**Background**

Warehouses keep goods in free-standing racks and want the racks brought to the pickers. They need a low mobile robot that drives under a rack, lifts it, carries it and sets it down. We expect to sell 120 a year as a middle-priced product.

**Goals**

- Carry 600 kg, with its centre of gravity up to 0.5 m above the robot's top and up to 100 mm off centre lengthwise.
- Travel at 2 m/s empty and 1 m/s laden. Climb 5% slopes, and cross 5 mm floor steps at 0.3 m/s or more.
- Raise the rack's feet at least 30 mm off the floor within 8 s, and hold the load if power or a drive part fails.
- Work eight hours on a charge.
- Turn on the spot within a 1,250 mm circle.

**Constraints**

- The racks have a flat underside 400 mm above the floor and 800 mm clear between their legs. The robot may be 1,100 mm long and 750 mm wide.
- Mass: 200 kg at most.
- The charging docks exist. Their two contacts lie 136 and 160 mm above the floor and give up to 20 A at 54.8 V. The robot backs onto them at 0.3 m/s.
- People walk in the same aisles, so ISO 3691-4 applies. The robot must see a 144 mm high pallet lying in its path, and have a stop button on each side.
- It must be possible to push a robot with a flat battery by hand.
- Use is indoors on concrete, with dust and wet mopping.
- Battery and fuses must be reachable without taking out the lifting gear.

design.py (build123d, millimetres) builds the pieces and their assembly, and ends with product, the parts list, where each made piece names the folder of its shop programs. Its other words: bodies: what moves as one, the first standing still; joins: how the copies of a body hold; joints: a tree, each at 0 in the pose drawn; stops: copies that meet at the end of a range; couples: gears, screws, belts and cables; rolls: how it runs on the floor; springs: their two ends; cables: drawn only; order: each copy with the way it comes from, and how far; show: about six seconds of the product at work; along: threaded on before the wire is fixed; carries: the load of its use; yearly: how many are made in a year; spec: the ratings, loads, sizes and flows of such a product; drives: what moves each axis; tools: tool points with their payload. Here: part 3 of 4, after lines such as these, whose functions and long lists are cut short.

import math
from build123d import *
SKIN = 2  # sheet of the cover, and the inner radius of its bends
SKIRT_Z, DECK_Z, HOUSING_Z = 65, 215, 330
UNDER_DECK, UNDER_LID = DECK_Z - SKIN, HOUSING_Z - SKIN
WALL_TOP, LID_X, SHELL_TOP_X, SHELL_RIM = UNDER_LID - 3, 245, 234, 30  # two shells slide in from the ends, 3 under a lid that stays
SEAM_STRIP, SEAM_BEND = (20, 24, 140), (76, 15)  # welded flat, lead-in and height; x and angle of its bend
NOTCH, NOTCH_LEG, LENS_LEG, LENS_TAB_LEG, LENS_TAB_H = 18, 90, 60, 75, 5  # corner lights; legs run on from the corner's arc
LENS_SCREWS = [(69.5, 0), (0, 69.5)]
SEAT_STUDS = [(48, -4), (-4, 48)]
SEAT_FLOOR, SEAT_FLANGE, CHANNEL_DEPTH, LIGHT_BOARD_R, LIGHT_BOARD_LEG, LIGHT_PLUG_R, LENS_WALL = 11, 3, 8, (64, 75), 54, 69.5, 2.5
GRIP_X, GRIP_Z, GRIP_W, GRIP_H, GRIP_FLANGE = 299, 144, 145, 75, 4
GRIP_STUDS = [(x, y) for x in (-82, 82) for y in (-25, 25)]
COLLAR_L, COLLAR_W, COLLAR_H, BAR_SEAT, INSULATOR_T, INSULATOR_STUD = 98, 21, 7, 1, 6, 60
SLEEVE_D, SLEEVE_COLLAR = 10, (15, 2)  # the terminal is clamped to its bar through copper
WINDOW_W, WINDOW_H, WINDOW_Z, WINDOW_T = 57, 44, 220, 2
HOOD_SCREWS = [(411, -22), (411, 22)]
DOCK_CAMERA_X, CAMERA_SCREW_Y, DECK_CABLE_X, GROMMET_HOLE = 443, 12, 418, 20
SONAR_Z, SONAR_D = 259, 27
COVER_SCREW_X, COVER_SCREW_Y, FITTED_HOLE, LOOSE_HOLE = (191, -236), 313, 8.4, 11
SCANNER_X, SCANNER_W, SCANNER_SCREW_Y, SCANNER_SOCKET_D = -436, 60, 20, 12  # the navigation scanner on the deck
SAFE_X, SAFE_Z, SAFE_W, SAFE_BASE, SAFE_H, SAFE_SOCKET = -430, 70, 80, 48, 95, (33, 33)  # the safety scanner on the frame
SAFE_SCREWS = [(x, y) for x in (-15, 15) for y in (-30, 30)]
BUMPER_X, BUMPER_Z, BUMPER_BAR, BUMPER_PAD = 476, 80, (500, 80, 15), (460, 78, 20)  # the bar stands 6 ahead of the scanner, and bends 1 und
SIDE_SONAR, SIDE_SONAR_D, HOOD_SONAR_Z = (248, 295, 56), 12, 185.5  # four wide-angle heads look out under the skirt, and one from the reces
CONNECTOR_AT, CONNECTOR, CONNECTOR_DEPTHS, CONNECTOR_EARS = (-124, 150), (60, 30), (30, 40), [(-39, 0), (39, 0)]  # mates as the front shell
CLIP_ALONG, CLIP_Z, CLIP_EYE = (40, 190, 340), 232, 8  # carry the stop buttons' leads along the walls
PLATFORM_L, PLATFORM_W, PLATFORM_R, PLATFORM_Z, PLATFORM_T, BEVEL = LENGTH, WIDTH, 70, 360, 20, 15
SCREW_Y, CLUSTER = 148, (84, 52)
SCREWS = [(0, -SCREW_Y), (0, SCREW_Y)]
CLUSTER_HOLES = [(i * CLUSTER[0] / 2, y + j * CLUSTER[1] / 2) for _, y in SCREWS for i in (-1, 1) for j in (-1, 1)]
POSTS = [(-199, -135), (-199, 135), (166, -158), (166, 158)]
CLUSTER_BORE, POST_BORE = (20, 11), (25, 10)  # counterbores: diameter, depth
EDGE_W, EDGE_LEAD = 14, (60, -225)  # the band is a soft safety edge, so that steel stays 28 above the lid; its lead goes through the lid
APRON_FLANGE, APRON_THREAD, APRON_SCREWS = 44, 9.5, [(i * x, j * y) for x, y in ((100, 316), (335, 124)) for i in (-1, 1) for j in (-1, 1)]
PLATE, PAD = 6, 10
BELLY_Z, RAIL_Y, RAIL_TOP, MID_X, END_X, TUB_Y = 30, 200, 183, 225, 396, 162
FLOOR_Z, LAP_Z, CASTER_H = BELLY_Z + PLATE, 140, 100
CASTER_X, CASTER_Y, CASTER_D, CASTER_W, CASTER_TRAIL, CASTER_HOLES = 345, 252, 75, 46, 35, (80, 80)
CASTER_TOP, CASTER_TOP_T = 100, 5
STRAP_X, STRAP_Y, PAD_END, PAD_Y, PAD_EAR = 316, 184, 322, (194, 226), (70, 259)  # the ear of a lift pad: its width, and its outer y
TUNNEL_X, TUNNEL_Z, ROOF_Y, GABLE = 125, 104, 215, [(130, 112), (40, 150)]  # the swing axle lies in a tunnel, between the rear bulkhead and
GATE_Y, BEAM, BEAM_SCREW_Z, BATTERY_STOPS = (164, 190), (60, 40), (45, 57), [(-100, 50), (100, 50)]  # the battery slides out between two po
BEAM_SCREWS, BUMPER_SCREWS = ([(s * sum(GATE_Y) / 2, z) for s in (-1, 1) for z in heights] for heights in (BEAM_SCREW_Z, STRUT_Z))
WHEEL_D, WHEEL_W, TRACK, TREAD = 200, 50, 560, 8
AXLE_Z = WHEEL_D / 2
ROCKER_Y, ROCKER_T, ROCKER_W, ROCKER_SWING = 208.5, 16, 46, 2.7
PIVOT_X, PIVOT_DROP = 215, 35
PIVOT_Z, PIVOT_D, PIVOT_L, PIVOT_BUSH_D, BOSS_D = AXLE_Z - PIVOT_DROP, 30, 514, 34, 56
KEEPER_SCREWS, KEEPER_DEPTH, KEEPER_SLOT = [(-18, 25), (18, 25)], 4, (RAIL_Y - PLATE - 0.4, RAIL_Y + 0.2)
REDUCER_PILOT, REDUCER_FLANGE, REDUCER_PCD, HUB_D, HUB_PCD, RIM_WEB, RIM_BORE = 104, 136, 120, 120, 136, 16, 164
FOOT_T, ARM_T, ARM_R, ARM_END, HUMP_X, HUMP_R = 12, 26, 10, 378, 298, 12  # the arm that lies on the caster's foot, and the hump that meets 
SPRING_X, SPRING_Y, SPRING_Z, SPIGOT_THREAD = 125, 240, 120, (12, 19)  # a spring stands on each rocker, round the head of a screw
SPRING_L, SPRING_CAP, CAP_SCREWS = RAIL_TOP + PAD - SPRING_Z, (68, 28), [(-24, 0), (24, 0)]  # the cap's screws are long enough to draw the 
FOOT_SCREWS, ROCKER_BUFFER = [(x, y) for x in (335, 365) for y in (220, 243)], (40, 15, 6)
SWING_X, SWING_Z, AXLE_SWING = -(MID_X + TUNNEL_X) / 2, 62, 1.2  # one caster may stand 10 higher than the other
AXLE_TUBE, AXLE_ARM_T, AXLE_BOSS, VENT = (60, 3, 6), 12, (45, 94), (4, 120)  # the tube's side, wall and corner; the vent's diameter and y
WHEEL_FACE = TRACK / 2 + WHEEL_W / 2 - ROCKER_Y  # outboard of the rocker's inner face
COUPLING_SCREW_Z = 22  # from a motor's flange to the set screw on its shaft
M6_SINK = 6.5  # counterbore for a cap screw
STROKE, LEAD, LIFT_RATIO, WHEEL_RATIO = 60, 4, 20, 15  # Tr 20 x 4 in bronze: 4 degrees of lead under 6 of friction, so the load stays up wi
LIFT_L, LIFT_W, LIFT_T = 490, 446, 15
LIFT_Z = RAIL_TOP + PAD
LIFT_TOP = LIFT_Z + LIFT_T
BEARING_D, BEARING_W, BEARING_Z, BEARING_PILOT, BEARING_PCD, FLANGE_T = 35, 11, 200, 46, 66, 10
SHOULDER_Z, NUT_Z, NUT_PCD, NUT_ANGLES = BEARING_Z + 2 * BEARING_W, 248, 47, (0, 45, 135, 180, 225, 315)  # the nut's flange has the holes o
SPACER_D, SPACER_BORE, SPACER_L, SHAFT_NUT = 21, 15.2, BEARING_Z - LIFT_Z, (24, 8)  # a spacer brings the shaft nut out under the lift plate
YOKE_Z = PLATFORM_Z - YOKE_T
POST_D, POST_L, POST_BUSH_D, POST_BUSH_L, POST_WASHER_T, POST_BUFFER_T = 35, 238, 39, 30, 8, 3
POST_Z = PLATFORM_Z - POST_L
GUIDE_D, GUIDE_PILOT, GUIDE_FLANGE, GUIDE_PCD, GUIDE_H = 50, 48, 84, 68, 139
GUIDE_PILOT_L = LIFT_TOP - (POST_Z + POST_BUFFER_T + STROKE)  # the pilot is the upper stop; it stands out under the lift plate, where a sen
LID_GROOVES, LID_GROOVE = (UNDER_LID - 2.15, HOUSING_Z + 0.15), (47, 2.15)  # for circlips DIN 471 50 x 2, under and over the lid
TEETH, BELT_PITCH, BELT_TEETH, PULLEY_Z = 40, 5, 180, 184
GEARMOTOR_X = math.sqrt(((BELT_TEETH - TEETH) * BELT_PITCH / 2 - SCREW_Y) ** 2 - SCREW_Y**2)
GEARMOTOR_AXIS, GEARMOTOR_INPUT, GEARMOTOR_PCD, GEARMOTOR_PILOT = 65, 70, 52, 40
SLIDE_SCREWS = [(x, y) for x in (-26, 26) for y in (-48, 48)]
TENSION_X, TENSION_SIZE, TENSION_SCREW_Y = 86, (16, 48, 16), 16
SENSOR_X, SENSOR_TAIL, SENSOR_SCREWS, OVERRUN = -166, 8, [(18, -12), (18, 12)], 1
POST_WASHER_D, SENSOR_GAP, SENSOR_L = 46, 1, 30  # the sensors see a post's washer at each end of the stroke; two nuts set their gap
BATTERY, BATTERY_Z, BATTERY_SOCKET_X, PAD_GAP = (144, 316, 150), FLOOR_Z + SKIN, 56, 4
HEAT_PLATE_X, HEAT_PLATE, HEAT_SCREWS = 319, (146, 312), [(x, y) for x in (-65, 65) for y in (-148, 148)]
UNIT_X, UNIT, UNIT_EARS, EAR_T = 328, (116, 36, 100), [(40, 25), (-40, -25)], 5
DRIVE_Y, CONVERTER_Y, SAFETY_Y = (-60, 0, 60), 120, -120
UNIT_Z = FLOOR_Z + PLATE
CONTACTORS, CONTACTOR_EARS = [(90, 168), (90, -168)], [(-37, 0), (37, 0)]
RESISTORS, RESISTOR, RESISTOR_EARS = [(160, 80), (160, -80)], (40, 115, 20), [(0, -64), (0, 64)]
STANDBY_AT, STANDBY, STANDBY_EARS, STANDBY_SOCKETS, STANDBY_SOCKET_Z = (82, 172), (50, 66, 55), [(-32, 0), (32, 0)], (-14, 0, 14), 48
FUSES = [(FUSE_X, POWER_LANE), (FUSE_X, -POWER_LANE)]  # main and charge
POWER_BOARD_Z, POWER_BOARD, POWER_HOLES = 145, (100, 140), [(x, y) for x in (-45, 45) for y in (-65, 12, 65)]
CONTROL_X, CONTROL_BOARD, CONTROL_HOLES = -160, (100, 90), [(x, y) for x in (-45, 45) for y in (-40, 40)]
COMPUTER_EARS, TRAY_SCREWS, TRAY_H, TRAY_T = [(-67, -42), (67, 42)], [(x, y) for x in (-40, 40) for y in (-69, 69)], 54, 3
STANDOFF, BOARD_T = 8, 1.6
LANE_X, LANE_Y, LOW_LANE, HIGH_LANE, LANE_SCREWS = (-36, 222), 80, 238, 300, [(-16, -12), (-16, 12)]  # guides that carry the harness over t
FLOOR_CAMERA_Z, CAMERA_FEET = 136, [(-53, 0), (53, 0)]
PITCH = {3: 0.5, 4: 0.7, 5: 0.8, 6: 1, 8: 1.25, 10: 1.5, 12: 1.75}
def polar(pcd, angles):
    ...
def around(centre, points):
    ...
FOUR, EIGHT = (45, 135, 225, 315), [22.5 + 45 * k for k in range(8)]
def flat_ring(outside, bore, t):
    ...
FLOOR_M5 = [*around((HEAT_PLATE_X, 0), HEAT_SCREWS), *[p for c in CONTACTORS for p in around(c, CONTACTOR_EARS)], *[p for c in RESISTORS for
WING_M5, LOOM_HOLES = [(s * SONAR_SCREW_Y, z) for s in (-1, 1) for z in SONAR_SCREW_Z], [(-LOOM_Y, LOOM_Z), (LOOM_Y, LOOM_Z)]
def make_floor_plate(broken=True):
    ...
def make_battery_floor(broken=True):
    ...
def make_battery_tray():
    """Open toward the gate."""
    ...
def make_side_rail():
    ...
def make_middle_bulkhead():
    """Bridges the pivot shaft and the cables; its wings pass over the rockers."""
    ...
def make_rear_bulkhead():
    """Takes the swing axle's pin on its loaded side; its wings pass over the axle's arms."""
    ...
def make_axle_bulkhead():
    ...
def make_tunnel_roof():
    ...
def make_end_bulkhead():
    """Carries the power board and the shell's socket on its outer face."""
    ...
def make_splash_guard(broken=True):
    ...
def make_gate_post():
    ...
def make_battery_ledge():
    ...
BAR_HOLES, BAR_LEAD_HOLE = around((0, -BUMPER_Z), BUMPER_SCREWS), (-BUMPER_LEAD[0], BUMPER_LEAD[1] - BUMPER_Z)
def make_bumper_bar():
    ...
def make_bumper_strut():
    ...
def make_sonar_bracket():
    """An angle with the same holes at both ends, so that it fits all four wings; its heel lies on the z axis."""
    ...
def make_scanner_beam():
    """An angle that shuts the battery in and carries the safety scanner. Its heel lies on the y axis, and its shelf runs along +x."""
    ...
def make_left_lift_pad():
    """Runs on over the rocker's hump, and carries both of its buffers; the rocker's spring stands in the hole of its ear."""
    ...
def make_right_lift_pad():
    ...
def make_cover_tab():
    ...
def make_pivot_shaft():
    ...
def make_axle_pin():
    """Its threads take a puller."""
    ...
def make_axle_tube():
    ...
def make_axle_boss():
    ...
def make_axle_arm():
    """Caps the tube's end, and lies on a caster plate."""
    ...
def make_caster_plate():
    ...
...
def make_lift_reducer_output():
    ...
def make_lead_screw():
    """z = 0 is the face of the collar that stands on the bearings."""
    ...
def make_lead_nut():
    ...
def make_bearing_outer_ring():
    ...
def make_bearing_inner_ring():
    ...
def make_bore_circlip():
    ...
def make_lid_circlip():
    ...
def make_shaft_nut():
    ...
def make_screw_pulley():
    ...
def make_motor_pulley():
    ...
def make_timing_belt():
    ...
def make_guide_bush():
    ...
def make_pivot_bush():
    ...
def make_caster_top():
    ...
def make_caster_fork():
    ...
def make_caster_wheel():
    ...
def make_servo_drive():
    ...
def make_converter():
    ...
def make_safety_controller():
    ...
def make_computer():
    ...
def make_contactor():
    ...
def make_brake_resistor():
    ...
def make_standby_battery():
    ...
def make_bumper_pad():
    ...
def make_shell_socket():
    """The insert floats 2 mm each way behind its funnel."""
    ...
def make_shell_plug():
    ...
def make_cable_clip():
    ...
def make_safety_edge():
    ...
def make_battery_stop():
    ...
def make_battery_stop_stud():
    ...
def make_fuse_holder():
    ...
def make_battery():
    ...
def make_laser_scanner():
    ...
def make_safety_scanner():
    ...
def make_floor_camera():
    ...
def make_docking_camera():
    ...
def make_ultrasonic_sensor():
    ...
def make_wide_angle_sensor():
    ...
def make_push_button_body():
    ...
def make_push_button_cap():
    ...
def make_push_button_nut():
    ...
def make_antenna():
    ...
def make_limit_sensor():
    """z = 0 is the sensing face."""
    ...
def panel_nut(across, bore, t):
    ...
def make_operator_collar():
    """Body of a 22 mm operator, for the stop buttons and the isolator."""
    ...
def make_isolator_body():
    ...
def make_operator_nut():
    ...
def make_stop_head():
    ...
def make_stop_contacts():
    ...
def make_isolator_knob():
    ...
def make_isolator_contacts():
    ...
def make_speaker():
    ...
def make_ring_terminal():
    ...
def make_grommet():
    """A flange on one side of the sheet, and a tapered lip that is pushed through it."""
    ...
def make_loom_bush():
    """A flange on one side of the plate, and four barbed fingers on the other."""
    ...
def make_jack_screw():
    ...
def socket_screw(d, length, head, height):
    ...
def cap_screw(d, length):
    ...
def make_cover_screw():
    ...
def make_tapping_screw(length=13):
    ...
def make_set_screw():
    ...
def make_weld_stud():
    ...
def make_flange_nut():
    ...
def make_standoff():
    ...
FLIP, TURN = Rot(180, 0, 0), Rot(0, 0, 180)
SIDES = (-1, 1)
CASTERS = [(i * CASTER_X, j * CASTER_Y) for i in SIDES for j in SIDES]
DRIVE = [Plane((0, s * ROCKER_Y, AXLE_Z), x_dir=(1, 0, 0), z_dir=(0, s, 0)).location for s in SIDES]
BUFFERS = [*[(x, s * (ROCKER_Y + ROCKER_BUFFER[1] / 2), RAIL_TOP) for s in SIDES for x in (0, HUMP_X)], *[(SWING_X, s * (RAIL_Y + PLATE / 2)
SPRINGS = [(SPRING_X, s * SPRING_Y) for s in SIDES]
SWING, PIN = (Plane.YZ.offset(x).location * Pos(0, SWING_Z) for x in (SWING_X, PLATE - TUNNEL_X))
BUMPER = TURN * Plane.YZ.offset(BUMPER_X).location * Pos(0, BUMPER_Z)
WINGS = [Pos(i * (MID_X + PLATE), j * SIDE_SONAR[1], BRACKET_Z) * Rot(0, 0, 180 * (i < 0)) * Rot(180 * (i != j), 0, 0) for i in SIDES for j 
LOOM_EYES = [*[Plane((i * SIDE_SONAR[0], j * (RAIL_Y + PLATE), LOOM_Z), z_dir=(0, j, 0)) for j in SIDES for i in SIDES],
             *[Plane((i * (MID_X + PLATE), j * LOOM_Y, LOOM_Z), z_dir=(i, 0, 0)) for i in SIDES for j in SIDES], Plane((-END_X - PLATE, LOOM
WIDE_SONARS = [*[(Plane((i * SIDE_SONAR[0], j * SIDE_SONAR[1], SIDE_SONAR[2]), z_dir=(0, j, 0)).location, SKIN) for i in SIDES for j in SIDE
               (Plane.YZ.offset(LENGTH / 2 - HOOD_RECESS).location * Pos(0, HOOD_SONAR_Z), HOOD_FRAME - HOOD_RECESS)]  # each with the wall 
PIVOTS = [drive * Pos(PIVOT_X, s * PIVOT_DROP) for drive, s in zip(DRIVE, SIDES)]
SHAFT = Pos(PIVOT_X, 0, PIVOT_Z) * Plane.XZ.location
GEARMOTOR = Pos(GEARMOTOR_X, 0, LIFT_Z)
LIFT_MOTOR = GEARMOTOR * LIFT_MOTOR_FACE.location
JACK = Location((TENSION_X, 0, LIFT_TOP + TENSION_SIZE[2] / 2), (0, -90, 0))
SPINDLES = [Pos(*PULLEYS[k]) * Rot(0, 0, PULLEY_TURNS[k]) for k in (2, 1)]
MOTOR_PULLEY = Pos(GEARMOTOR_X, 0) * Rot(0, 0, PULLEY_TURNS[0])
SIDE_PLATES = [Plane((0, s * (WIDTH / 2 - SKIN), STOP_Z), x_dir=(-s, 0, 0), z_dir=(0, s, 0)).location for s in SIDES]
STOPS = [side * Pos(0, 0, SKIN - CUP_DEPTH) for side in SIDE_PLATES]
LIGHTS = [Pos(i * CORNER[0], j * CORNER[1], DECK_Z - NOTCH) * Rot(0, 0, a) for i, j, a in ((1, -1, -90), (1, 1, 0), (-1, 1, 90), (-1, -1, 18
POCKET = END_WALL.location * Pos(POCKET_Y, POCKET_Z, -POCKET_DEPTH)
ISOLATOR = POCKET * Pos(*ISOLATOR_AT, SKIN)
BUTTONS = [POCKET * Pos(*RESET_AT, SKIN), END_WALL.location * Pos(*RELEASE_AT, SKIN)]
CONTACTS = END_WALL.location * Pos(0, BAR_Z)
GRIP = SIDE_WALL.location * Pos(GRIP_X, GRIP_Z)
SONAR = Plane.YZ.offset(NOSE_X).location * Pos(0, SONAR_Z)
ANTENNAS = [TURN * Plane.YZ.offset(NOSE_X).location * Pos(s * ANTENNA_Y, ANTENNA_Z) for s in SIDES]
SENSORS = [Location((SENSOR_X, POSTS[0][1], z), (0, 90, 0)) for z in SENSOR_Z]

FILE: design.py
SENSOR_FACE = POSTS[0][0] + POST_WASHER_D / 2 + SENSOR_GAP
GATE = TURN * Plane.YZ.offset(END_X + PLATE).location  # the gate posts' outer face
POWER = Plane((END_X + PLATE, 0, POWER_BOARD_Z), x_dir=(0, 0, -1), z_dir=(1, 0, 0)).location
SOCKET, PLUG = Plane.YZ.offset(END_X + PLATE).location * Pos(CONNECTOR_AT), END_WALL.location * Pos(CONNECTOR_AT) * FLIP
CLIPS = [Plane((ROOM[0][0] + SLANT.X * along, s * (ROOM[0][1] + SLANT.Y * along), CLIP_Z), x_dir=(SLANT.X, s * SLANT.Y, 0), z_dir=(-SLANT_OUT.X, -s * SLANT_OUT.Y, 0)) for s in SIDES for along in CLIP_ALONG]
STUDS = [*[(light * Pos(x, y, NOTCH - SKIN) * FLIP, SEAT_FLANGE) for light in LIGHTS for x, y in SEAT_STUDS],
         *[(CONTACTS * Pos(s * INSULATOR_STUD, 0) * FLIP, INSULATOR_T) for s in SIDES], *[(GRIP * Pos(x, y) * FLIP, GRIP_FLANGE) for x, y in GRIP_STUDS],
         *[(PLUG * Pos(ear), EAR_T) for ear in CONNECTOR_EARS]]
BOARD_POSTS = [*[POWER * Pos(x, y) for x, y in POWER_HOLES], *[Pos(CONTROL_X + x, y, LIFT_TOP + TRAY_H) for x, y in CONTROL_HOLES]]


def at(points, z, turn=Location()):
    return [Pos(x, y, z) * turn for x, y in points]


def each(places, piece):
    return [place * piece for place in places]


def within(frames, places):
    return [frame * place for frame in frames for place in places]


if __name__ == "__main__":
    m3x8, m5x10, m5x16, m6x20, m8x25 = (cap_screw(*size) for size in ((3, 8), (5, 10), (5, 16), (6, 20), (8, 25)))
    low_m12x30 = socket_screw(12, 30, 18, 7)
    assembly = Compound(children=[
        Pos(0, 0, BELLY_Z) * make_floor_plate(),  # Floor plate-1
        Pos(0, 0, BELLY_Z) * make_battery_floor(),  # Battery floor-1
        *each([Plane.XZ.offset(y).location for y in (RAIL_Y, -RAIL_Y - PLATE)], make_side_rail()),  # Side rail
        Plane.YZ.offset(MID_X).location * make_middle_bulkhead(),  # Middle bulkhead-1
        Plane.YZ.offset(-MID_X - PLATE).location * make_rear_bulkhead(),  # Rear bulkhead-1
        Plane.YZ.offset(-TUNNEL_X).location * make_axle_bulkhead(),  # Axle bulkhead-1
        Pos(SWING_X, 0, TUNNEL_Z) * make_tunnel_roof(),  # Tunnel roof-1
        Plane.YZ.offset(END_X).location * make_end_bulkhead(),  # End bulkhead-1
        Location() * make_splash_guard(),  # Splash guard-1
        *each([TURN * Plane.YZ.offset(END_X).location, Plane.YZ.offset(-END_X - PLATE).location], make_gate_post()),  # Gate post
        *each([Pos(0, 0, CASTER_H - PAD / 2) * turn for turn in (FLIP, Location())], make_battery_ledge()),  # Battery ledge
        Pos(0, 0, RAIL_TOP) * make_right_lift_pad(),  # Right lift pad-1
        Pos(0, 0, RAIL_TOP) * make_left_lift_pad(),  # Left lift pad-1
        *each(at([(x, s * COVER_SCREW_Y) for x in COVER_SCREW_X for s in SIDES], UNDER_DECK - PAD), make_cover_tab()),  # Cover tab
        *each(at(CASTERS, CASTER_H), make_caster_top()),  # Caster top
        *each(at(CASTERS, CASTER_H), make_caster_fork()),  # Caster fork
        *each(at(CASTERS, CASTER_H), make_caster_wheel()),  # Caster wheel
        *each(within(at(CASTERS, CASTER_H - CASTER_TOP_T, FLIP), GridLocations(*CASTER_HOLES, 2, 2).locations), cap_screw(8, 16)),  # Caster screw, thread lock

        Pos(SWING_X, 0, SWING_Z) * make_axle_tube(),  # Axle tube-1
        SWING * make_axle_boss(),  # Axle boss-1
        *each([Plane.XZ.offset(-y - AXLE_ARM_T / 2).location for _, y in CASTERS[:2]], make_axle_arm()),  # Axle arm
        *each(at(CASTERS[:2], CASTER_H + PAD / 2), make_caster_plate()),  # Caster plate
        PIN * make_axle_pin(),  # Axle pin-1
        SHAFT * make_pivot_shaft(),  # Pivot shaft-1
        *each([SHAFT * Pos(0, 0, RAIL_Y - PLATE), PIN], make_keeper_plate()),  # Keeper plate
        *each(within([SHAFT], at(KEEPER_SCREWS, RAIL_Y - PLATE, FLIP)) + within([PIN], at(KEEPER_SCREWS, PLATE)), cap_screw(6, 12)),  # Keeper screw
        DRIVE[0] * make_right_rocker(),  # Right rocker-1
        DRIVE[1] * make_left_rocker(),  # Left rocker-1
        *each(within(PIVOTS, [FLIP, Pos(0, 0, ROCKER_W)]) + within([SWING * FLIP, SWING], [Pos(0, 0, AXLE_BOSS[1] / 2)]), make_pivot_bush()),  # Pivot bush
        *each(within(PIVOTS, [Pos(0, 0, PIVOT_L / 2 - ROCKER_Y)]), make_pivot_washer()),  # Pivot washer
        *each(within(PIVOTS, [Pos(0, 0, PIVOT_L / 2 - ROCKER_Y + 5)]), cap_screw(8, 20)),  # Pivot screw, thread lock
        *each(DRIVE, make_hub_reducer_housing()),  # Hub reducer housing
        *each(DRIVE, make_hub_reducer_input()),  # Hub reducer input
        *each(DRIVE, make_hub_reducer_output()),  # Hub reducer output
        *each(within(DRIVE, at(polar(REDUCER_PCD, EIGHT), M6_SINK, FLIP)), m6x20),  # Reducer screw, thread lock
        *each(DRIVE, make_wheel_motor()),  # Wheel motor
        *each(DRIVE, make_wheel_motor_rotor()),  # Wheel motor rotor
        *each(within(DRIVE, at(polar(90, FOUR), -10, FLIP)), m6x20),  # Wheel motor screw, thread lock
        *each(within(DRIVE, [Pos(0, 0, WHEEL_FACE)]), make_wheel_rim()),  # Wheel rim
        *each(within(DRIVE, [Pos(0, 0, WHEEL_FACE)]), make_tyre()),  # Tyre
        *each(within(DRIVE, at(polar(HUB_PCD, EIGHT), WHEEL_FACE - M6_SINK)), m6x20),  # Rim screw, thread lock
        *each([Pos(x, y, CASTER_H + FOOT_T / 2) * Rot(180 * (y < 0), 0, 0) for x, y in CASTERS[2:]], make_caster_foot()),  # Caster foot
        *each(at([(x, s * y) for s in SIDES for x, y in FOOT_SCREWS], CASTER_H + FOOT_T + ARM_T), cap_screw(8, 35)),  # Foot screw, thread lock
        *each([Pos(place) * FLIP for place in BUFFERS], make_rocker_buffer()),  # Rocker buffer
        *each(at(SPRINGS, SPRING_Z), cap_screw(SPIGOT_THREAD[0], 16)),  # Spring spigot screw, thread lock
        *each(at(SPRINGS, SPRING_Z), make_rocker_spring()),  # Rocker spring
        *each(at(SPRINGS, LIFT_Z), make_spring_cap()),  # Spring cap
        *each(within(at(SPRINGS, LIFT_Z + PLATE), at(CAP_SCREWS, 0)), cap_screw(6, 30)),  # Spring cap screw, thread lock
        *each(WINGS, make_sonar_bracket()),  # Sonar bracket
        *each([eye.location for eye in LOOM_EYES], make_loom_bush()),  # Loom bush
        *each([Location((i * (MID_X + PLATE + SKIN), y, z), (0, 90 * i, 0)) for i in SIDES for y, z in WING_M5], cap_screw(5, 8)),  # Sonar bracket screw, thread lock
        *each([place for place, _ in WIDE_SONARS], make_wide_angle_sensor()),  # Wide-angle sensor
        *each([place * Pos(0, 0, -wall - 4) for place, wall in WIDE_SONARS], panel_nut(17, SIDE_SONAR_D, 4)),  # Wide-angle sensor nut

        Pos(0, 0, LIFT_Z) * make_lift_plate(),  # Lift plate-1
        *each(at(LIFT_BOLTS, LIFT_TOP), m8x25),  # Lift plate screw
        *each(at(SCREWS, LIFT_TOP), make_bearing_housing()),  # Bearing housing
        *each(at(POSTS, LIFT_TOP), make_guide_housing()),  # Guide housing
        *each(at(LIFT_M6, LIFT_TOP + FLANGE_T), m6x20),  # Flange screw
        *each(at(SCREWS, BEARING_Z) + at(SCREWS, BEARING_Z + BEARING_W), make_bearing_outer_ring()),  # Bearing outer ring

        *each(at(SCREWS, BEARING_Z) + at(SCREWS, BEARING_Z + BEARING_W), make_bearing_inner_ring()),  # Bearing inner ring
        *each(at(SCREWS, SHOULDER_Z), make_bore_circlip()),  # Bore circlip
        *each(within(SPINDLES, [Pos(0, 0, SHOULDER_Z)]), make_lead_screw()),  # Lead screw
        *each(at(SCREWS, NUT_Z), make_lead_nut()),  # Lead nut
        *each(at(SCREWS, LIFT_Z), make_nut_spacer()),  # Nut spacer
        *each(at(SCREWS, LIFT_Z), make_shaft_nut()),  # Shaft nut
        *each(at(SCREWS, NUT_Z), make_lift_ram()),  # Lift ram
        *each(within(at(SCREWS, NUT_Z - 10), at(polar(NUT_PCD, NUT_ANGLES), 0, FLIP)), m6x20),  # Lead nut screw
        *each(within(SPINDLES, [Pos(0, 0, PULLEY_Z)]), make_screw_pulley()),  # Screw pulley
        MOTOR_PULLEY * Pos(0, 0, PULLEY_Z) * make_motor_pulley(),  # Motor pulley-1
        *each([place * Location((0, r + 6, PULLEY_Z - 4), (-90, 0, 0)) for place, r in zip([*SPINDLES, MOTOR_PULLEY], (6, 6, 7))], make_set_screw()),  # Pulley set screw, thread lock
        *each([place * Location((0, r + 6, COUPLING_SCREW_Z), (-90, 0, 0)) for place, r in zip([*DRIVE, LIFT_MOTOR], (9.5, 9.5, 7))], make_set_screw()),  # Coupling set screw, thread lock
        Pos(0, 0, PULLEY_Z - 18) * make_timing_belt(),  # Timing belt-1
        GEARMOTOR * Pos(0, 0, -PLATE) * make_motor_slide(),  # Motor slide-1
        GEARMOTOR * make_lift_reducer_housing(),  # Lift reducer housing-1
        LIFT_MOTOR * make_lift_reducer_input(),  # Lift reducer input-1
        MOTOR_PULLEY * Pos(0, 0, LIFT_Z) * make_lift_reducer_output(),  # Lift reducer output-1
        *each(within([GEARMOTOR], at(polar(GEARMOTOR_PCD, FOUR), -PLATE, FLIP)), m5x16),  # Lift reducer screw
        LIFT_MOTOR * make_lift_motor(),  # Lift motor-1
        LIFT_MOTOR * make_lift_motor_rotor(),  # Lift motor rotor-1
        *each(within([LIFT_MOTOR], at(polar(70, FOUR), -8, FLIP)), m5x16),  # Lift motor screw
        *each(within([GEARMOTOR], at(SLIDE_SCREWS, LIFT_T)), flat_ring(12, 6.4, 1.6)),  # Slide washer
        *each(within([GEARMOTOR], at(SLIDE_SCREWS, LIFT_T + 1.6)), cap_screw(6, 25)),  # Slide screw
        Pos(TENSION_X, 0, LIFT_TOP) * make_tension_block(),  # Tension block-1
        *each(at(LIFT_M5[:2], LIFT_TOP + TENSION_SIZE[2]), cap_screw(5, 25)),  # Tension block screw
        JACK * Pos(0, 0, TENSION_X - GEARMOTOR_X + 31 + 40) * make_jack_screw(),  # Jack screw-1
        JACK * Pos(0, 0, TENSION_SIZE[0] / 2) * panel_nut(10, 6, 5.2),  # Jack lock nut-1
        *each(at(POSTS, LIFT_TOP - GUIDE_PILOT_L) + at(POSTS, LIFT_TOP + GUIDE_H - POST_BUSH_L), make_guide_bush()),  # Guide bush
        *each(at(POSTS, POST_Z), make_guide_post()),  # Guide post
        *each(at(POSTS, POST_Z - POST_WASHER_T), make_post_washer()),  # Post washer
        *each(at(POSTS, POST_Z) + at(POSTS, LIFT_TOP + GUIDE_H), make_post_buffer()),  # Post buffer
        *each(at(POSTS, POST_Z - POST_WASHER_T, FLIP), low_m12x30),  # Post screw, thread lock
        *each(at(POSTS, PLATFORM_Z + PLATFORM_T - POST_BORE[1]), flat_ring(24, 13, 2.5)),  # Post top washer
        *each(at(POSTS, PLATFORM_Z + PLATFORM_T - POST_BORE[1] + 2.5), low_m12x30),  # Post top screw, thread lock
        Pos(SENSOR_X, POSTS[0][1], LIFT_Z) * make_sensor_bracket(),  # Sensor bracket-1
        *each(at(LIFT_M5[2:4], LIFT_Z - SKIN, FLIP), m5x10),  # Sensor bracket screw, thread lock
        *each(within(SENSORS, [Pos(0, 0, SENSOR_FACE - SENSOR_X)]), make_limit_sensor()),  # Limit sensor
        *each(within(SENSORS, [Pos(0, 0, -4), Pos(0, 0, SKIN)]), panel_nut(13, 8, 4)),  # Limit sensor nut
        Pos(0, 0, YOKE_Z) * make_yoke(),  # Yoke-1
        *each(at(YOKE_SCREWS, PLATFORM_Z - M6_SINK), m6x20),  # Yoke screw
        Pos(0, 0, PLATFORM_Z) * FLIP * make_apron(),  # Apron-1
        Pos(0, 0, PLATFORM_Z - SKIN) * FLIP * make_safety_edge(),  # Safety edge-1
        Pos(0, 0, PLATFORM_Z) * make_platform(),  # Platform-1
        *each(at(CLUSTER_HOLES, PLATFORM_Z + PLATFORM_T - CLUSTER_BORE[1]), cap_screw(10, 20)),  # Platform screw, thread lock
        *each(at(APRON_SCREWS, PLATFORM_Z - SKIN, FLIP), m5x10),  # Apron screw, thread lock

        Pos(-STRAP_X, 0, FLOOR_Z) * make_battery_tray(),  # Battery tray-1
        Pos(-STRAP_X, 0, BATTERY_Z) * make_battery(),  # Battery-1
        Pos(-STRAP_X, 0, CASTER_H) * make_battery_strap(),  # Battery strap-1
        Pos(-STRAP_X, 0, BATTERY_Z + BATTERY[2] + PAD_GAP) * make_battery_pad(),  # Battery pad-1
        *each(at([(-STRAP_X, s * STRAP_Y) for s in SIDES], CASTER_H + SKIN), m5x10),  # Strap screw, thread lock
        Pos(-END_X - PLATE, 0, SAFE_Z) * TURN * make_scanner_beam(),  # Scanner beam-1
        *each(within([GATE], at(BEAM_SCREWS, PLATE)), cap_screw(6, 12)),  # Beam screw
        *each(within([GATE], at(BATTERY_STOPS, 0)), make_battery_stop()),  # Battery stop
        *each(within([GATE], at(BATTERY_STOPS, 0)), make_battery_stop_stud()),  # Battery stop stud
        Pos(SAFE_X, 0, SAFE_Z) * make_safety_scanner(),  # Safety scanner-1
        *each(at(around((SAFE_X, 0), SAFE_SCREWS), SAFE_Z - PLATE, FLIP), cap_screw(5, 12)),  # Scanner screw, thread lock
        *each(within([GATE], at(BUMPER_SCREWS, 0)), make_bumper_strut()),  # Bumper strut
        BUMPER * make_bumper_bar(),  # Bumper bar-1
        BUMPER * Pos(0, 0, BUMPER_BAR[2]) * make_bumper_pad(),  # Bumper pad-1
        *each(within([BUMPER], at(BAR_HOLES, BUMPER_BAR[2] - M6_SINK)), cap_screw(6, 90)),  # Bumper screw, thread lock
        Pos(HEAT_PLATE_X, 0, FLOOR_Z) * make_heat_plate(),  # Heat plate-1
        *each(at(FLOOR_M5[:4], UNIT_Z), cap_screw(5, 12)),  # Heat plate screw
        *each(at([(UNIT_X, y) for y in DRIVE_Y], UNIT_Z), make_servo_drive()),  # Servo drive
        Pos(UNIT_X, CONVERTER_Y, UNIT_Z) * make_converter(),  # Converter-1
        Pos(UNIT_X, SAFETY_Y, UNIT_Z) * make_safety_controller(),  # Safety controller-1
        *each(at(HEAT_M5, UNIT_Z + EAR_T), m5x10),  # Drive screw
        *each([Pos(x, y, FLOOR_Z) * Rot(0, 0, 180 * (y < 0)) for x, y in CONTACTORS], make_contactor()),  # Contactor
        *each([Pos(x, y, FLOOR_Z) * Rot(0, 0, 180 * (y < 0)) for x, y in RESISTORS], make_brake_resistor()),  # Brake resistor
        SOCKET * make_shell_socket(),  # Shell socket-1
        *each(within([SOCKET], at(CONNECTOR_EARS, EAR_T)), m5x10),  # Socket screw, thread lock
        Pos(*FUSES[0], LIFT_TOP) * make_fuse_holder(),  # Main fuse-1
        Pos(*FUSES[1], LIFT_TOP) * make_fuse_holder(),  # Charge fuse-1
        Pos(*STANDBY_AT, LIFT_TOP) * make_standby_battery(),  # Standby battery-1
        Pos(0, 0, FLOOR_Z) * make_camera_bracket(),  # Camera bracket-1
        Pos(0, 0, FLOOR_CAMERA_Z) * make_floor_camera(),  # Floor camera-1
        *each(at(FLOOR_M5[4:12], FLOOR_Z + EAR_T), m5x10),  # Floor screw, thread lock
        *each(at(CAMERA_FEET, FLOOR_Z + SKIN), cap_screw(5, 8)),  # Camera bracket screw, thread lock
        Pos(SCANNER_X, 0, DECK_Z) * make_laser_scanner(),  # Laser scanner-1
        *each(at([(0, s * CAMERA_SCREW_Y) for s in SIDES], FLOOR_CAMERA_Z + SKIN) + at([(SCANNER_X, s * SCANNER_SCREW_Y) for s in SIDES], UNDER_DECK, FLIP)
              + at([(DOCK_CAMERA_X, s * CAMERA_SCREW_Y) for s in SIDES], UNDER_DECK, FLIP), m3x8),  # Sensor screw
        Pos(CONTROL_X, 0, LIFT_TOP) * make_computer(),  # Computer-1
        Pos(CONTROL_X, 0, LIFT_TOP) * make_control_tray(),  # Control tray-1
        *each(at(LIFT_M5[4:6], LIFT_TOP + EAR_T) + at(LIFT_M5[6:10], LIFT_TOP + TRAY_T) + at(LIFT_M5[10:], LIFT_TOP + SKIN) + at(FUSE_SCREWS, LIFT_TOP + EAR_T), cap_screw(5, 12)),  # Tray screw, thread lock
        *each(at(STANDBY_SCREWS, LIFT_TOP + EAR_T), cap_screw(5, 12)),  # Standby screw, nylon patch
        *each(at(LANE_GUIDES, LIFT_TOP), make_cable_guide()),  # Cable guide
        *each([*[Location((x, y, z), (0, 90, 0)) for x, y in LANE_GUIDES for z in (LOW_LANE, HIGH_LANE)], Pos(DECK_CABLE_X, 0, DECK_Z), Pos(*EDGE_LEAD, HOUSING_Z)], make_grommet()),  # Grommet
        *each(BOARD_POSTS, make_standoff()),  # Standoff
        POWER * Pos(0, 0, STANDOFF) * make_power_board(),  # Power board-1
        Pos(CONTROL_X, 0, LIFT_TOP + TRAY_H + STANDOFF) * make_controller_board(),  # Controller board-1
        *each(within(BOARD_POSTS, [Pos(0, 0, STANDOFF + BOARD_T)]), cap_screw(3, 6)),  # Board screw

        Location() * make_front_skirt(),  # Front skirt-1
        TURN * make_rear_skirt(),  # Rear skirt-1
        *each(SIDE_PLATES, make_housing_side()),  # Housing side
        *each(SIDE_PLATES, make_stop_cup()),  # Stop cup
        POCKET * make_switch_pocket(),  # Switch pocket-1
        Pos(0, 0, UNDER_DECK) * make_front_deck(),  # Front deck-1
        Pos(0, 0, UNDER_DECK) * TURN * make_rear_deck(),  # Rear deck-1
        Location() * make_front_wall(),  # Front wall-1
        TURN * make_rear_wall(),  # Rear wall-1
        Pos(0, 0, WALL_TOP - SKIN) * make_shell_top(),  # Shell top-1
        Pos(0, 0, WALL_TOP - SKIN) * TURN * make_rear_shell_top(),  # Rear shell top-1
        *each([Pos(-SEAM_BEND[0], s * ROOM[1][1], (SKIRT_Z + UNDER_DECK) / 2) * turn for s, turn in zip(SIDES, (FLIP, Location()))], make_seam_strip()),  # Seam strip
        Pos(0, 0, UNDER_LID) * make_housing_lid(),  # Housing lid-1
        *each([Pos(x, y, z) * Rot(0, 0, math.copysign(90, x)) for z in (UNDER_LID - 2, LID_GROOVES[1]) for x, y in POSTS], make_lid_circlip()),  # Lid circlip
        *each([place for place, _ in STUDS], make_weld_stud()),  # Weld stud
        *each([place * Pos(0, 0, grip) for place, grip in STUDS], make_flange_nut()),  # Stud nut
        *each(at(SCREWS, HOUSING_Z), make_ram_wiper()),  # Ram wiper
        *each(LIGHTS, make_light_seat()),  # Light seat
        *each(within(LIGHTS, [Pos(0, 0, -CHANNEL_DEPTH)]), make_light_board()),  # Light board
        *each(LIGHTS, make_light_lens()),  # Light lens
        *each(within(LIGHTS, at(LENS_SCREWS, -SEAT_FLOOR, FLIP)), make_tapping_screw()),  # Lens screw
        Pos(DOCK_CAMERA_X, 0, DECK_Z) * make_docking_camera(),  # Docking camera-1
        Location() * make_sensor_hood(),  # Sensor hood-1
        END_WALL.location * Pos(0, WINDOW_Z, SKIN - WINDOW_T) * make_sensor_window(),  # Sensor window-1
        *each(at(HOOD_SCREWS, UNDER_DECK, FLIP), make_tapping_screw()),  # Hood screw
        GRIP * make_side_grip(),  # Side grip-1
        CONTACTS * make_contact_insulator(),  # Contact insulator-1
        *each(within([CONTACTS], at(BARS, BAR_SEAT)), make_charging_bar()),  # Charging bar
        *each(within([CONTACTS], at(BARS, 0)), make_contact_sleeve()),  # Contact sleeve
        *each([CONTACTS * Pos(x, y, -INSULATOR_T - SLEEVE_COLLAR[1]) * TURN * FLIP for x, y in BARS], make_ring_terminal()),  # Ring terminal
        *each(within([CONTACTS], at(BARS, -INSULATOR_T - SLEEVE_COLLAR[1] - 1, FLIP)), m5x16),  # Bar screw
        *each(STOPS, make_operator_collar()),  # Emergency stop body
        *each(STOPS, make_stop_head()),  # Emergency stop head
        *each(STOPS, make_operator_nut()),  # Emergency stop nut
        *each(STOPS, make_stop_contacts()),  # Emergency stop contacts
        ISOLATOR * make_isolator_body(),  # Isolator body-1
        ISOLATOR * make_isolator_knob(),  # Isolator knob-1
        ISOLATOR * make_operator_nut(),  # Isolator nut-1
        ISOLATOR * make_isolator_contacts(),  # Isolator contacts-1
        *each(BUTTONS, make_push_button_body()),  # Push button body
        *each(BUTTONS, make_push_button_cap()),  # Push button cap
        *each(BUTTONS, make_push_button_nut()),  # Push button nut
        *each(ANTENNAS, make_antenna()),  # Antenna
        *each(within(ANTENNAS, [Pos(0, 0, -SKIN - 3)]), panel_nut(15, 12, 3)),  # Antenna nut
        SONAR * make_ultrasonic_sensor(),  # Ultrasonic sensor-1
        SONAR * Pos(0, 0, -SKIN - 5) * panel_nut(32, SONAR_D, 5),  # Ultrasonic sensor nut-1
        SPEAKER_WALL.location * make_speaker(),  # Speaker-1
        PLUG * make_shell_plug(),  # Shell plug-1
        *each([clip.location for clip in CLIPS], make_cable_clip()),  # Cable clip
        *each(at([(x, s * COVER_SCREW_Y) for x in COVER_SCREW_X for s in SIDES], DECK_Z), make_cover_screw()),  # Cover screw, thread lock
    ])


# ---------------------------------------------------------------- product

ORANGE, FRAME_BLACK = "#f07c0c paint", "black paint"
STEEL, SHEET, SHAFT_STEEL, C45, ALUMINIUM, ACETAL, RUBBER = "mild steel S235", "steel DC01", "hardened shaft steel", "steel C45", "aluminium 6061-T6", "acetal (POM)", "rubber NBR"


def made(material, finish, *names):
    return {name: {"folder": name.lower().replace(" ", "_"), "material": material, "finish": finish} for name in names}


def unit(bought, material, finish, grams, threads=()):
    return {"bought": bought, "material": material, "finish": finish, "grams": grams, **({"threads": list(threads)} if threads else {})}


def standard(size, *names):
    return {name: {"bought": size, "finish": "blackened steel"} for name in names}


def thread(male, d, z0, z1, points=((0, 0),), pitch=None, frame=Plane.XY):
    return [{"male": male, "d": d, "pitch": pitch or PITCH[d], "from": list(frame.from_local_coords((x, y, z0))), "to": list(frame.from_local_coords((x, y, z1)))} for x, y in points]


def n(name, *numbers):
    return [f"{name}-{k}" for k in numbers]


def span(name, first, last=None):
    """Copies first to last, or the first so many."""
    return n(name, *(range(first, last + 1) if last else range(1, first + 1)))


def put(copies, way=None, travel=None):
    return {"put": [copies] if isinstance(copies, str) else copies, **({"from": list(way), "travel": travel} if way else {})}


def group(name, way, travel, *steps):
    return [{"group": name, "steps": list(steps)}, put("@" + name, way, travel)]


UP, DOWN, FORE, AFT = (0, 0, 1), (0, 0, -1), (1, 0, 0), (-1, 0, 0)
WHEEL_MOTOR = "servo motor 80 frame, 48 V 750 W, 2.39 N m at 3000 rpm, 17-bit encoder, brake 3.2 N m"
HUB_REDUCER = "planetary hub reducer 15:1, 80 N m, with wheel bearings and lip seal"
LIFT_SERVO = "servo motor 60 frame, 48 V 400 W, 1.27 N m at 3000 rpm, absolute encoder, brake 1.5 N m"
LIFT_REDUCER = "right-angle planetary reducer 60 frame, 20:1, 40 N m"
LEAD_SCREW = "trapezoidal lead screw Tr 20 x 4 with greased bronze flange nut, self-locking, thread whirled 125 long, plain bearing collar 21 x 8, keyed end"
BEARING = "angular contact ball bearing 7202 B 2RS, 15 x 35 x 11, for paired mounting"
# A caster carries 1550 N at most laden, and 2700 N in a brake stop with the load 100 off centre; empty, at 7.2 km/h, it carries about 300 N
CASTER = "heavy-duty swivel castor, plate 100 x 100, 75 x 46 polyurethane on iron, ball bearings, 450 kg at 4 km/h, 100 kg at 8 km/h"
CONNECTOR_SET = "floating blind-mate connector, 4 poles 40 A, 24 signal poles and USB, 60 V"
BATTERY_STOP = "rubber foot with stud 20 x 15, M6 x 18"
STOP_BUTTON = "emergency stop button 22 mm, 30 mm head, twist release, 2 NC"
PUSH_BUTTON = "panel push button 12 mm, momentary, flush, 2 A"
MAIN_SWITCH = "rotary isolator switch 22 mm, 60 V 10 A DC, red knob"

pieces = {
    **made(STEEL, FRAME_BLACK, "Floor plate", "Battery floor", "Side rail", "Middle bulkhead", "Rear bulkhead", "Axle bulkhead", "End bulkhead", "Gate post", "Battery ledge",
           "Right lift pad", "Left lift pad", "Cover tab", "Axle tube", "Axle boss", "Axle arm", "Caster plate"),
    **made(SHEET, ORANGE, "Front skirt", "Rear skirt", "Housing side", "Switch pocket", "Front deck", "Rear deck", "Front wall", "Rear wall", "Shell top", "Rear shell top", "Seam strip", "Housing lid"),
    **made(STEEL, ORANGE, "Stop cup"),
    **made(SHEET, "#101010 paint", "Apron"),
    **made(SHEET, FRAME_BLACK, "Battery tray", "Splash guard", "Tunnel roof", "Sonar bracket"),
    **made(ALUMINIUM, "#262626 paint", "Platform"),
    **made(STEEL, "zinc steel", "Keeper plate", "Pivot washer", "Caster foot", "Post washer", "Nut spacer", "Yoke", "Motor slide", "Spring cap", "Bumper strut"),
    **made("spring steel", "zinc steel", "Rocker spring"),
    **made(SHEET, "zinc steel", "Sensor bracket", "Camera bracket", "Control tray", "Cable guide", "Battery strap"),
    **made(SHAFT_STEEL, "ground steel", "Pivot shaft", "Axle pin"),
    **made(C45, "ground steel", "Guide post"),
    **made(ALUMINIUM, "aluminium", "Right rocker", "Left rocker", "Scanner beam", "Bumper bar", "Lift plate", "Bearing housing", "Guide housing", "Lift ram", "Tension block", "Heat plate"),
    **made(ALUMINIUM, "#1c1e20 paint", "Wheel rim"),
    **made("TPU", "#1c1e20 rubber", "Tyre"),
    **made(ACETAL, "black plastic", "Contact insulator"),
    **made(RUBBER, "black rubber", "Rocker buffer", "Post buffer", "Ram wiper"),
    **made("foam", "black foam", "Battery pad"),
    **made("PA12", ORANGE, "Sensor hood", "Side grip"),
    **made("ABS", "#f07c0c plastic", "Light seat"),
    **made("PC", "#bdf3ff plastic", "Light lens"),
    **made("acrylic", "#3e464c plastic", "Sensor window"),
    **made("copper", "#34383a nickel", "Charging bar"),
    **made("copper", "tin", "Contact sleeve"),
    **made("FR4", "green", "Power board", "Controller board", "Light board"),

    "Wheel motor": unit(WHEEL_MOTOR, "aluminium", "black paint", 2700),
    "Wheel motor rotor": unit(WHEEL_MOTOR, "steel", "bright steel", 850),
    "Hub reducer housing": unit(HUB_REDUCER, "steel", "blackened steel", 2300, thread(False, 6, ROCKER_T, ROCKER_T + 12, polar(REDUCER_PCD, EIGHT)) + thread(False, 6, 0, 14, polar(90, FOUR))),
    "Hub reducer input": unit(HUB_REDUCER, "steel", "bright steel", 200, thread(False, 5, -9.5, -17, [(0, COUPLING_SCREW_Z)], frame=Plane.XZ)),
    "Hub reducer output": unit(HUB_REDUCER, "steel", "blackened steel", 1900, thread(False, 6, WHEEL_FACE - RIM_WEB, WHEEL_FACE - RIM_WEB - 10, polar(HUB_PCD, EIGHT))),
    "Lift motor": unit(LIFT_SERVO, "aluminium", "black paint", 1350),
    "Lift motor rotor": unit(LIFT_SERVO, "steel", "bright steel", 400),
    "Lift reducer housing": unit(LIFT_REDUCER, "aluminium", "aluminium", 1500, thread(False, 5, 0, 13, polar(GEARMOTOR_PCD, FOUR)) + thread(False, 5, 0, 11, polar(70, FOUR), frame=LIFT_MOTOR_FACE)),
    "Lift reducer input": unit(LIFT_REDUCER, "steel", "bright steel", 130, thread(False, 5, -7, -14.5, [(0, COUPLING_SCREW_Z)], frame=Plane.XZ)),
    "Lift reducer output": unit(LIFT_REDUCER, "steel", "bright steel", 290),
    "Lead screw": unit(LEAD_SCREW, "steel C45", "bright steel", 350, thread(True, 15, PULLEY_Z - SHOULDER_Z, LIFT_Z + 3 - SHOULDER_Z, pitch=1)),
    "Lead nut": unit(LEAD_SCREW, "bronze", "bronze", 410),
    "Bearing outer ring": unit(BEARING, "bearing steel", "ground steel", 30),
    "Bearing inner ring": unit(BEARING, "bearing steel", "ground steel", 15),
    "Bore circlip": {**unit("bore circlip DIN 472 35 x 1.5, groove 37 x 1.6", "spring steel", "blackened steel", 3.3), "flexible": True},
    "Lid circlip": {**unit("shaft circlip DIN 471 50 x 2, groove 47 x 2.15", "spring steel", "blackened steel", 9.8), "flexible": True},
    "Shaft nut": unit("self-locking slotted shaft nut with nylon insert, GUK M15 x 1", "steel", "zinc steel", 14, thread(False, 15, -SHAFT_NUT[1], 0, pitch=1)),
    "Screw pulley": unit("timing pulley HTD 5M, 40 teeth, 15 mm belt, bore 12, keyway", "aluminium 6061", "aluminium", 175, thread(False, 5, -6, -18, [(0, -4)], frame=Plane.XZ)),
    "Motor pulley": unit("timing pulley HTD 5M, 40 teeth, 15 mm belt, bore 14, keyway", "aluminium 6061", "aluminium", 172, thread(False, 5, -7, -18, [(0, -4)], frame=Plane.XZ)),
    "Timing belt": {**unit("timing belt HTD 5M, 15 wide, endless, 900 long, 180 teeth", "rubber", "black rubber", 46), "flexible": True},
    "Guide bush": unit("wrapped composite bush 35 x 39 x 30", "mild steel strip with sintered bronze and PTFE lining", "tin-plated steel", 52),
    "Pivot bush": unit("flanged composite bush 30 x 34 x 16, flange 42", "mild steel strip with sintered bronze and PTFE lining", "tin-plated steel", 33),
    "Caster top": unit(CASTER, "zinc steel", "zinc steel", 540),
    "Caster fork": unit(CASTER, "zinc steel", "zinc steel", 520),
    "Caster wheel": unit(CASTER, "polyurethane on iron", "#1c1e20 rubber", 750),
    "Battery": unit("lithium iron phosphate battery 48 V 24 Ah, with protection board, thermistor and charge gauge on CAN", "steel case", "#2a4f8f paint", 13500),
    "Servo drive": unit("servo drive 48 V, 25 A lasting, 60 A peak, 24 V supply for logic and brake output, input for outside brake release, brake chopper at 57 V, CANopen, safe stop 1, safe torque off, safe brake control", "aluminium", "dark grey paint", 520),
    "Converter": unit("DC converter 48 V to 24 V, 150 W, fused input", "aluminium", "aluminium", 450),
    "Standby battery": unit("NiMH standby battery 24 V 1.2 Ah, with trickle charger, thermistor and 3 A fuse", "abs", "grey plastic", 550),
    "Safety controller": unit("two-channel safety controller 24 V, with safe speed, ramp and direction monitor, delayed outputs and Ethernet", "pc", "yellow plastic", 300),
    "Computer": unit("fanless navigation computer 24 V 25 W, with radio for outside antennas", "aluminium", "dark grey paint", 700),
    "Contactor": unit("DC contactor 48 V 100 A, coil 24 V with suppressor, mirror contact", "pa66", "black plastic", 260),
    "Brake resistor": unit("aluminium-housed braking resistor 5 ohm, 60 W, 2 kJ", "aluminium", "aluminium", 180),
    "Shell socket": unit(CONNECTOR_SET, "pa66", "black plastic", 60),
    "Shell plug": unit(CONNECTOR_SET, "pa66", "black plastic", 80),
    "Cable clip": unit("self-adhesive cable clip 19 x 19, for 6 mm", "pa66", "black plastic", 1),
    "Safety edge": unit("pressure-sensitive safety edge 14 x 26, hollow EPDM on a self-adhesive foot, closed frame, 8k2 end resistor", "rubber EPDM", "#101010 rubber", 480),
    "Bumper pad": unit("pressure-sensitive safety bumper 460 x 78 x 20, made to size, skinned foam on a self-adhesive foot, 8k2 end resistor", "foam", "#101010 rubber", 260),
    "Battery stop": unit(BATTERY_STOP, "rubber", "black rubber", 5),
    "Battery stop stud": unit(BATTERY_STOP, "steel", "zinc steel", 7, thread(True, 6, 0, 18)),
    "Safety scanner": unit("safety laser scanner, type 3, PL d, 24 V 6 W, 5 m protective field, switched field sets, two OSSD outputs", "aluminium", "black plastic", 800, thread(False, 5, 0, 8, SAFE_SCREWS)),
    "Main fuse": unit("bolt-down fuse 58 V 60 A in a covered holder", "pa66", "black plastic", 70),
    "Charge fuse": unit("bolt-down fuse 58 V 30 A in a covered holder", "pa66", "black plastic", 70),
    "Laser scanner": unit("navigation laser scanner 270 degrees, 24 V 4 W, Ethernet", "pc", "black plastic", 250, thread(False, 3, 0, 8, [(0, s * SCANNER_SCREW_Y) for s in SIDES])),
    "Floor camera": unit("code-reading camera with ring light, USB", "aluminium", "black paint", 120, thread(False, 3, 0, -8, [(0, s * CAMERA_SCREW_Y) for s in SIDES])),
    "Docking camera": unit("camera module, USB", "aluminium", "black paint", 35, thread(False, 3, 0, 8, [(0, s * CAMERA_SCREW_Y) for s in SIDES])),
    "Ultrasonic sensor": unit("ultrasonic safety sensor M27, 24 V, wide beam, 2.5 m, two OSSD outputs", "pbt", "black plastic", 30, thread(True, SONAR_D, 0, -26, pitch=1.5)),
    "Ultrasonic sensor nut": unit("panel nut M27 x 1.5", "pa66", "black plastic", 3, thread(False, SONAR_D, 0, 5, pitch=1.5)),
    "Wide-angle sensor": unit("ultrasonic safety sensor M12, 24 V, 120 x 20 degrees, 1 m, two OSSD outputs, side lead, head in body colour", "pbt", "#f07c0c plastic", 15, thread(True, SIDE_SONAR_D, 0, -20, pitch=1)),
    "Wide-angle sensor nut": unit("panel nut M12 x 1", "pa66", "black plastic", 1, thread(False, SIDE_SONAR_D, 0, 4, pitch=1)),
    "Limit sensor": unit("inductive proximity sensor M8 x 30, flush, 2 mm range, 24 V", "nickel brass", "nickel", 10, thread(True, 8, 0, SENSOR_L, pitch=1)),
    "Limit sensor nut": unit("panel nut M8 x 1", "nickel brass", "nickel", 3, thread(False, 8, 0, 4, pitch=1)),
    "Emergency stop body": unit(STOP_BUTTON, "pa6", "black plastic", 14, thread(True, 22, -13, -0.5, pitch=1.5)),
    "Emergency stop head": unit(STOP_BUTTON, "pa6", "#d0283c plastic", 14),
    "Emergency stop nut": unit(STOP_BUTTON, "pa6", "grey plastic", 4, thread(False, 22, -SKIN - 6, -SKIN, pitch=1.5)),
    "Emergency stop contacts": unit(STOP_BUTTON, "pa6", "grey plastic", 28),
    "Isolator body": unit(MAIN_SWITCH, "pa6", "black plastic", 14, thread(True, 22, -13, -0.5, pitch=1.5)),
    "Isolator knob": unit(MAIN_SWITCH, "pa6", "#d0283c plastic", 14),

    "Isolator nut": unit(MAIN_SWITCH, "pa6", "grey plastic", 4, thread(False, 22, -SKIN - 6, -SKIN, pitch=1.5)),
    "Isolator contacts": unit(MAIN_SWITCH, "pa6", "grey plastic", 80, thread(False, 22, -13, -9, pitch=1.5)),
    "Push button body": unit(PUSH_BUTTON, "stainless steel 304", "blackened steel", 5, thread(True, 12, 0, -12, pitch=0.75)),
    "Push button cap": unit(PUSH_BUTTON, "stainless steel 304", "blackened steel", 0.8),
    "Push button nut": unit(PUSH_BUTTON, "nickel brass", "nickel", 1.1, thread(False, 12, -SKIN, -SKIN - 3, pitch=0.75)),
    "Antenna": unit("Wi-Fi puck antenna, stud M12", "asa", "black plastic", 25, thread(True, 12, 0, -14, pitch=0.75)),
    "Antenna nut": unit("panel nut M12 x 0.75", "nickel brass", "nickel", 1.5, thread(False, 12, 0, 3, pitch=0.75)),
    "Speaker": unit("splash-proof loudspeaker 50 mm, 8 ohm, 3 W", "zinc steel", "#5a3a14 paint", 37),
    "Grommet": {**unit("rubber grommet for a 20 mm hole, 20 x 15, 2 mm panel, with tapered lip", "rubber", "black rubber", 2), "flexible": True},
    "Loom bush": {**unit("snap bushing for a 16 mm hole, 13 bore, 6 mm panel", "PA6", "black plastic", 1), "flexible": True},
    "Ring terminal": unit("ring terminal M5 for 6 mm2", "copper", "tin", 3),
    "Weld stud": unit("weld stud M4 x 12, ISO 13918 PT, steel 4.8, copper plated", STEEL, "copper plated steel", 1, thread(True, 4, 2, 12)),
    "Stud nut": unit("serrated flange nut M4", "steel", "zinc steel", 1.3, thread(False, 4, 0, 4.5)),
    "Standoff": unit("male-female hexagon standoff M3 x 8 + 6, 5.5 across flats, brass", "brass", "brass", 1.8, thread(True, 3, 0, -6) + thread(False, 3, STANDOFF, 2)),
    **dict.fromkeys(("Post screw, thread lock", "Post top screw, thread lock"), unit("low-head socket cap screw DIN 7984 M12 x 30, 10.9", "alloy steel", "blackened steel", 35, thread(True, 12, -2, -30))),
    **standard("ISO4762 M3x6", "Board screw"),
    **standard("ISO4762 M3x8", "Sensor screw"),
    **standard("ISO4762 M5x8", "Camera bracket screw, thread lock", "Sonar bracket screw, thread lock"),
    **standard("ISO4762 M5x10", "Apron screw, thread lock", "Sensor bracket screw, thread lock", "Strap screw, thread lock", "Drive screw", "Floor screw, thread lock", "Socket screw, thread lock"),
    **standard("ISO4762 M5x12", "Heat plate screw", "Tray screw, thread lock", "Standby screw, nylon patch", "Scanner screw, thread lock"),
    **standard("ISO4762 M5x16", "Lift reducer screw", "Lift motor screw", "Bar screw"),
    **standard("ISO4762 M5x25", "Tension block screw"),
    **standard("ISO4762 M6x12", "Keeper screw", "Beam screw"),
    **standard("ISO4762 M6x20", "Reducer screw, thread lock", "Wheel motor screw, thread lock", "Rim screw, thread lock", "Flange screw", "Lead nut screw", "Yoke screw"),
    **standard("ISO4762 M6x25", "Slide screw"),
    **standard("ISO4762 M6x30", "Spring cap screw, thread lock"),
    **standard("ISO4762 M6x90", "Bumper screw, thread lock"),
    **standard("ISO4017 M6x40", "Jack screw"),
    **standard("ISO4032 M6", "Jack lock nut"),
    **standard("ISO4762 M8x16", "Caster screw, thread lock"),
    **standard("ISO4762 M8x20", "Pivot screw, thread lock"),
    **standard("ISO4762 M8x25", "Lift plate screw"),
    **standard("ISO4762 M8x35", "Foot screw, thread lock"),
    **standard("ISO4762 M10x20", "Platform screw, thread lock"),
    **standard("ISO4762 M12x16", "Spring spigot screw, thread lock"),
    **standard("ISO7380 M8x12", "Cover screw, thread lock"),
    **standard("ISO4026 M5x6", "Pulley set screw, thread lock", "Coupling set screw, thread lock"),
    **standard("ISO7089 M6", "Slide washer"),
    **standard("ISO7089 M12", "Post top washer"),
    **standard("TAPPING 2.9x13", "Lens screw", "Hood screw"),
}

HANDS = ((1, -1, "right"), (2, 1, "left"))  # copy, side of y, name
ROCKERS, PADS = ["Right rocker-1", "Left rocker-1"], ["Right lift pad-1", "Left lift pad-1"]
bodies = {"chassis": ["Floor plate-1"],
          "platform": ["Platform-1", "Apron-1", "Safety edge-1", *span("Apron screw, thread lock", 8), "Yoke-1", *span("Yoke screw", 8), *span("Platform screw, thread lock", 8), *span("Lift ram", 2), *span("Lead nut", 2), *span("Lead nut screw", 12),
                       *span("Guide post", 4), *span("Post washer", 4), *span("Post buffer", 4), *span("Post screw, thread lock", 4), *span("Post top washer", 4), *span("Post top screw, thread lock", 4)],
          "swing axle": ["Axle tube-1", "Axle boss-1", *span("Axle arm", 2), *span("Caster plate", 2), *span("Caster top", 2), *span("Caster screw, thread lock", 8), *span("Pivot bush", 5, 6)],
          "lift pulley": ["Lift reducer output-1", "Motor pulley-1", "Pulley set screw, thread lock-3"],
          "lift rotor": ["Lift motor rotor-1", "Lift reducer input-1", "Coupling set screw, thread lock-3"],
          "isolator knob": ["Isolator knob-1"]}
joints = [{"name": "lift", "type": "slide", "on": "chassis", "moves": "platform", "at": [0, 0, PLATFORM_Z], "axis": UP, "range": [0, STROKE]},
          {"name": "swing axle", "type": "hinge", "on": "chassis", "moves": "swing axle", "at": [SWING_X, 0, SWING_Z], "axis": FORE, "range": [-AXLE_SWING, AXLE_SWING]},
          {"name": "lift pulley", "type": "hinge", "on": "chassis", "moves": "lift pulley", "at": [GEARMOTOR_X, 0, PULLEY_Z], "axis": UP},
          {"name": "lift rotor", "type": "hinge", "on": "chassis", "moves": "lift rotor", "at": list(LIFT_MOTOR.position), "axis": FORE},
          {"name": "isolator", "type": "hinge", "on": "chassis", "moves": "isolator knob", "at": list(ISOLATOR.position), "axis": FORE, "range": [0, 90], "holds_by": ["Isolator knob-1", "Isolator body-1"]}]
couples = [{"follows": "right screw", "drive": "lift", "ratio": -360 / LEAD, "between": ["Lead screw-1", "Lead nut-1"], "unit": True},
           {"follows": "lift pulley", "drive": "right screw", "between": ["Motor pulley-1", "Screw pulley-1"], "belt": "Timing belt-1"},
           {"follows": "left screw", "drive": "lift pulley", "between": ["Screw pulley-2", "Motor pulley-1"], "belt": "Timing belt-1"},
           {"follows": "lift rotor", "drive": "lift pulley", "ratio": LIFT_RATIO, "between": ["Lift reducer input-1", "Lift reducer output-1"], "unit": True}]
# The lift's forces are the torque limits set in its drive, which spare the belt; motor and gearing alone would give 13 kN through screws of 38% efficiency
drives = [{"joint": "lift", "by": ["Lift motor-1", "Lift motor rotor-1"], "rated": 7000, "peak": 9500, "speed": 10, "brake": True}]
stops = [{"joint": "lift", "at": 0, "between": ["Guide post-1", "Post buffer-5"]}, {"joint": "lift", "at": STROKE, "between": ["Post buffer-1", "Guide housing-1"]}]
springs = [{"copy": f"Rocker spring-{k}", "from": [f"{hand} rocker", [SPRING_X, s * SPRING_Y, SPRING_Z]], "to": ["chassis", [SPRING_X, s * SPRING_Y, LIFT_Z]]} for k, s, hand in HANDS]
for k, s, hand in HANDS:
    axle = [0, s * TRACK / 2, AXLE_Z]
    bodies[f"{hand} rocker"] = [ROCKERS[k - 1], f"Hub reducer housing-{k}", f"Wheel motor-{k}", *span("Pivot bush", 2 * k - 1, 2 * k), f"Spring spigot screw, thread lock-{k}",
                                f"Caster foot-{k}", f"Caster top-{k + 2}", *span("Foot screw, thread lock", 4 * k - 3, 4 * k), *span("Caster screw, thread lock", 4 * k + 5, 4 * k + 8),
                                *span("Reducer screw, thread lock", 8 * k - 7, 8 * k), *span("Wheel motor screw, thread lock", 4 * k - 3, 4 * k)]
    bodies[f"{hand} wheel"] = [f"Hub reducer output-{k}", f"Wheel rim-{k}", f"Tyre-{k}", *span("Rim screw, thread lock", 8 * k - 7, 8 * k)]
    bodies[f"{hand} rotor"] = [f"Wheel motor rotor-{k}", f"Hub reducer input-{k}", f"Coupling set screw, thread lock-{k}"]
    bodies[f"{hand} screw"] = [f"Lead screw-{k}", f"Nut spacer-{k}", f"Shaft nut-{k}", f"Screw pulley-{k}", f"Pulley set screw, thread lock-{k}", *n("Bearing inner ring", k, k + 2)]
    joints += [{"name": f"{hand} rocker", "type": "hinge", "on": "chassis", "moves": f"{hand} rocker", "at": [PIVOT_X, s * (ROCKER_Y + ROCKER_W / 2), PIVOT_Z], "axis": [0, 1, 0], "range": [-ROCKER_SWING, ROCKER_SWING]},
               {"name": f"{hand} wheel", "type": "hinge", "on": f"{hand} rocker", "moves": f"{hand} wheel", "at": axle, "axis": [0, 1, 0]},
               {"name": f"{hand} rotor", "type": "hinge", "on": f"{hand} rocker", "moves": f"{hand} rotor", "at": [0, s * ROCKER_Y, AXLE_Z], "axis": [0, 1, 0]},
               {"name": f"{hand} screw", "type": "hinge", "on": "chassis", "moves": f"{hand} screw", "at": [0, s * SCREW_Y, BEARING_Z + BEARING_W], "axis": UP}]
    couples.append({"follows": f"{hand} rotor", "drive": f"{hand} wheel", "ratio": WHEEL_RATIO, "between": [f"Hub reducer input-{k}", f"Hub reducer output-{k}"], "unit": True})
    drives.append({"joint": f"{hand} wheel", "by": [f"Wheel motor-{k}", f"Wheel motor rotor-{k}"], "rated": 33, "peak": 80, "speed": 1150, "brake": True})
    stops += [{"joint": f"{hand} rocker", "at": -ROCKER_SWING, "between": [ROCKERS[k - 1], f"Rocker buffer-{2 * k}"]},
              {"joint": f"{hand} rocker", "at": ROCKER_SWING, "between": [ROCKERS[k - 1], f"Rocker buffer-{2 * k - 1}"]},
              {"joint": "swing axle", "at": s * AXLE_SWING, "between": ["Axle tube-1", f"Rocker buffer-{k + 4}"]}]
    bodies[f"{hand} stop button"] = [f"Emergency stop head-{k}"]
    joints.append({"name": f"{hand} stop button", "type": "slide", "on": "chassis", "moves": f"{hand} stop button", "at": list(STOPS[k - 1].position), "axis": [0, -s, 0], "range": [0, 5]})
for k, name in enumerate(("reset", "brake release"), 1):
    bodies[name] = [f"Push button cap-{k}"]
    joints.append({"name": name, "type": "slide", "on": "chassis", "moves": name, "at": list(BUTTONS[k - 1].position), "axis": AFT, "range": [0, 1.5]})
for k, ((x, y), carrier) in enumerate(zip(CASTERS, ("swing axle", "swing axle", "right rocker", "left rocker")), 1):
    bodies[f"caster fork {k}"], bodies[f"caster wheel {k}"] = [f"Caster fork-{k}"], [f"Caster wheel-{k}"]
    joints += [{"name": f"swivel {k}", "type": "hinge", "on": carrier, "moves": f"caster fork {k}", "at": [x, y, CASTER_H - 15], "axis": UP},
               {"name": f"caster {k}", "type": "hinge", "on": f"caster fork {k}", "moves": f"caster wheel {k}", "at": [x - CASTER_TRAIL, y, CASTER_D / 2], "axis": [0, 1, 0]}]
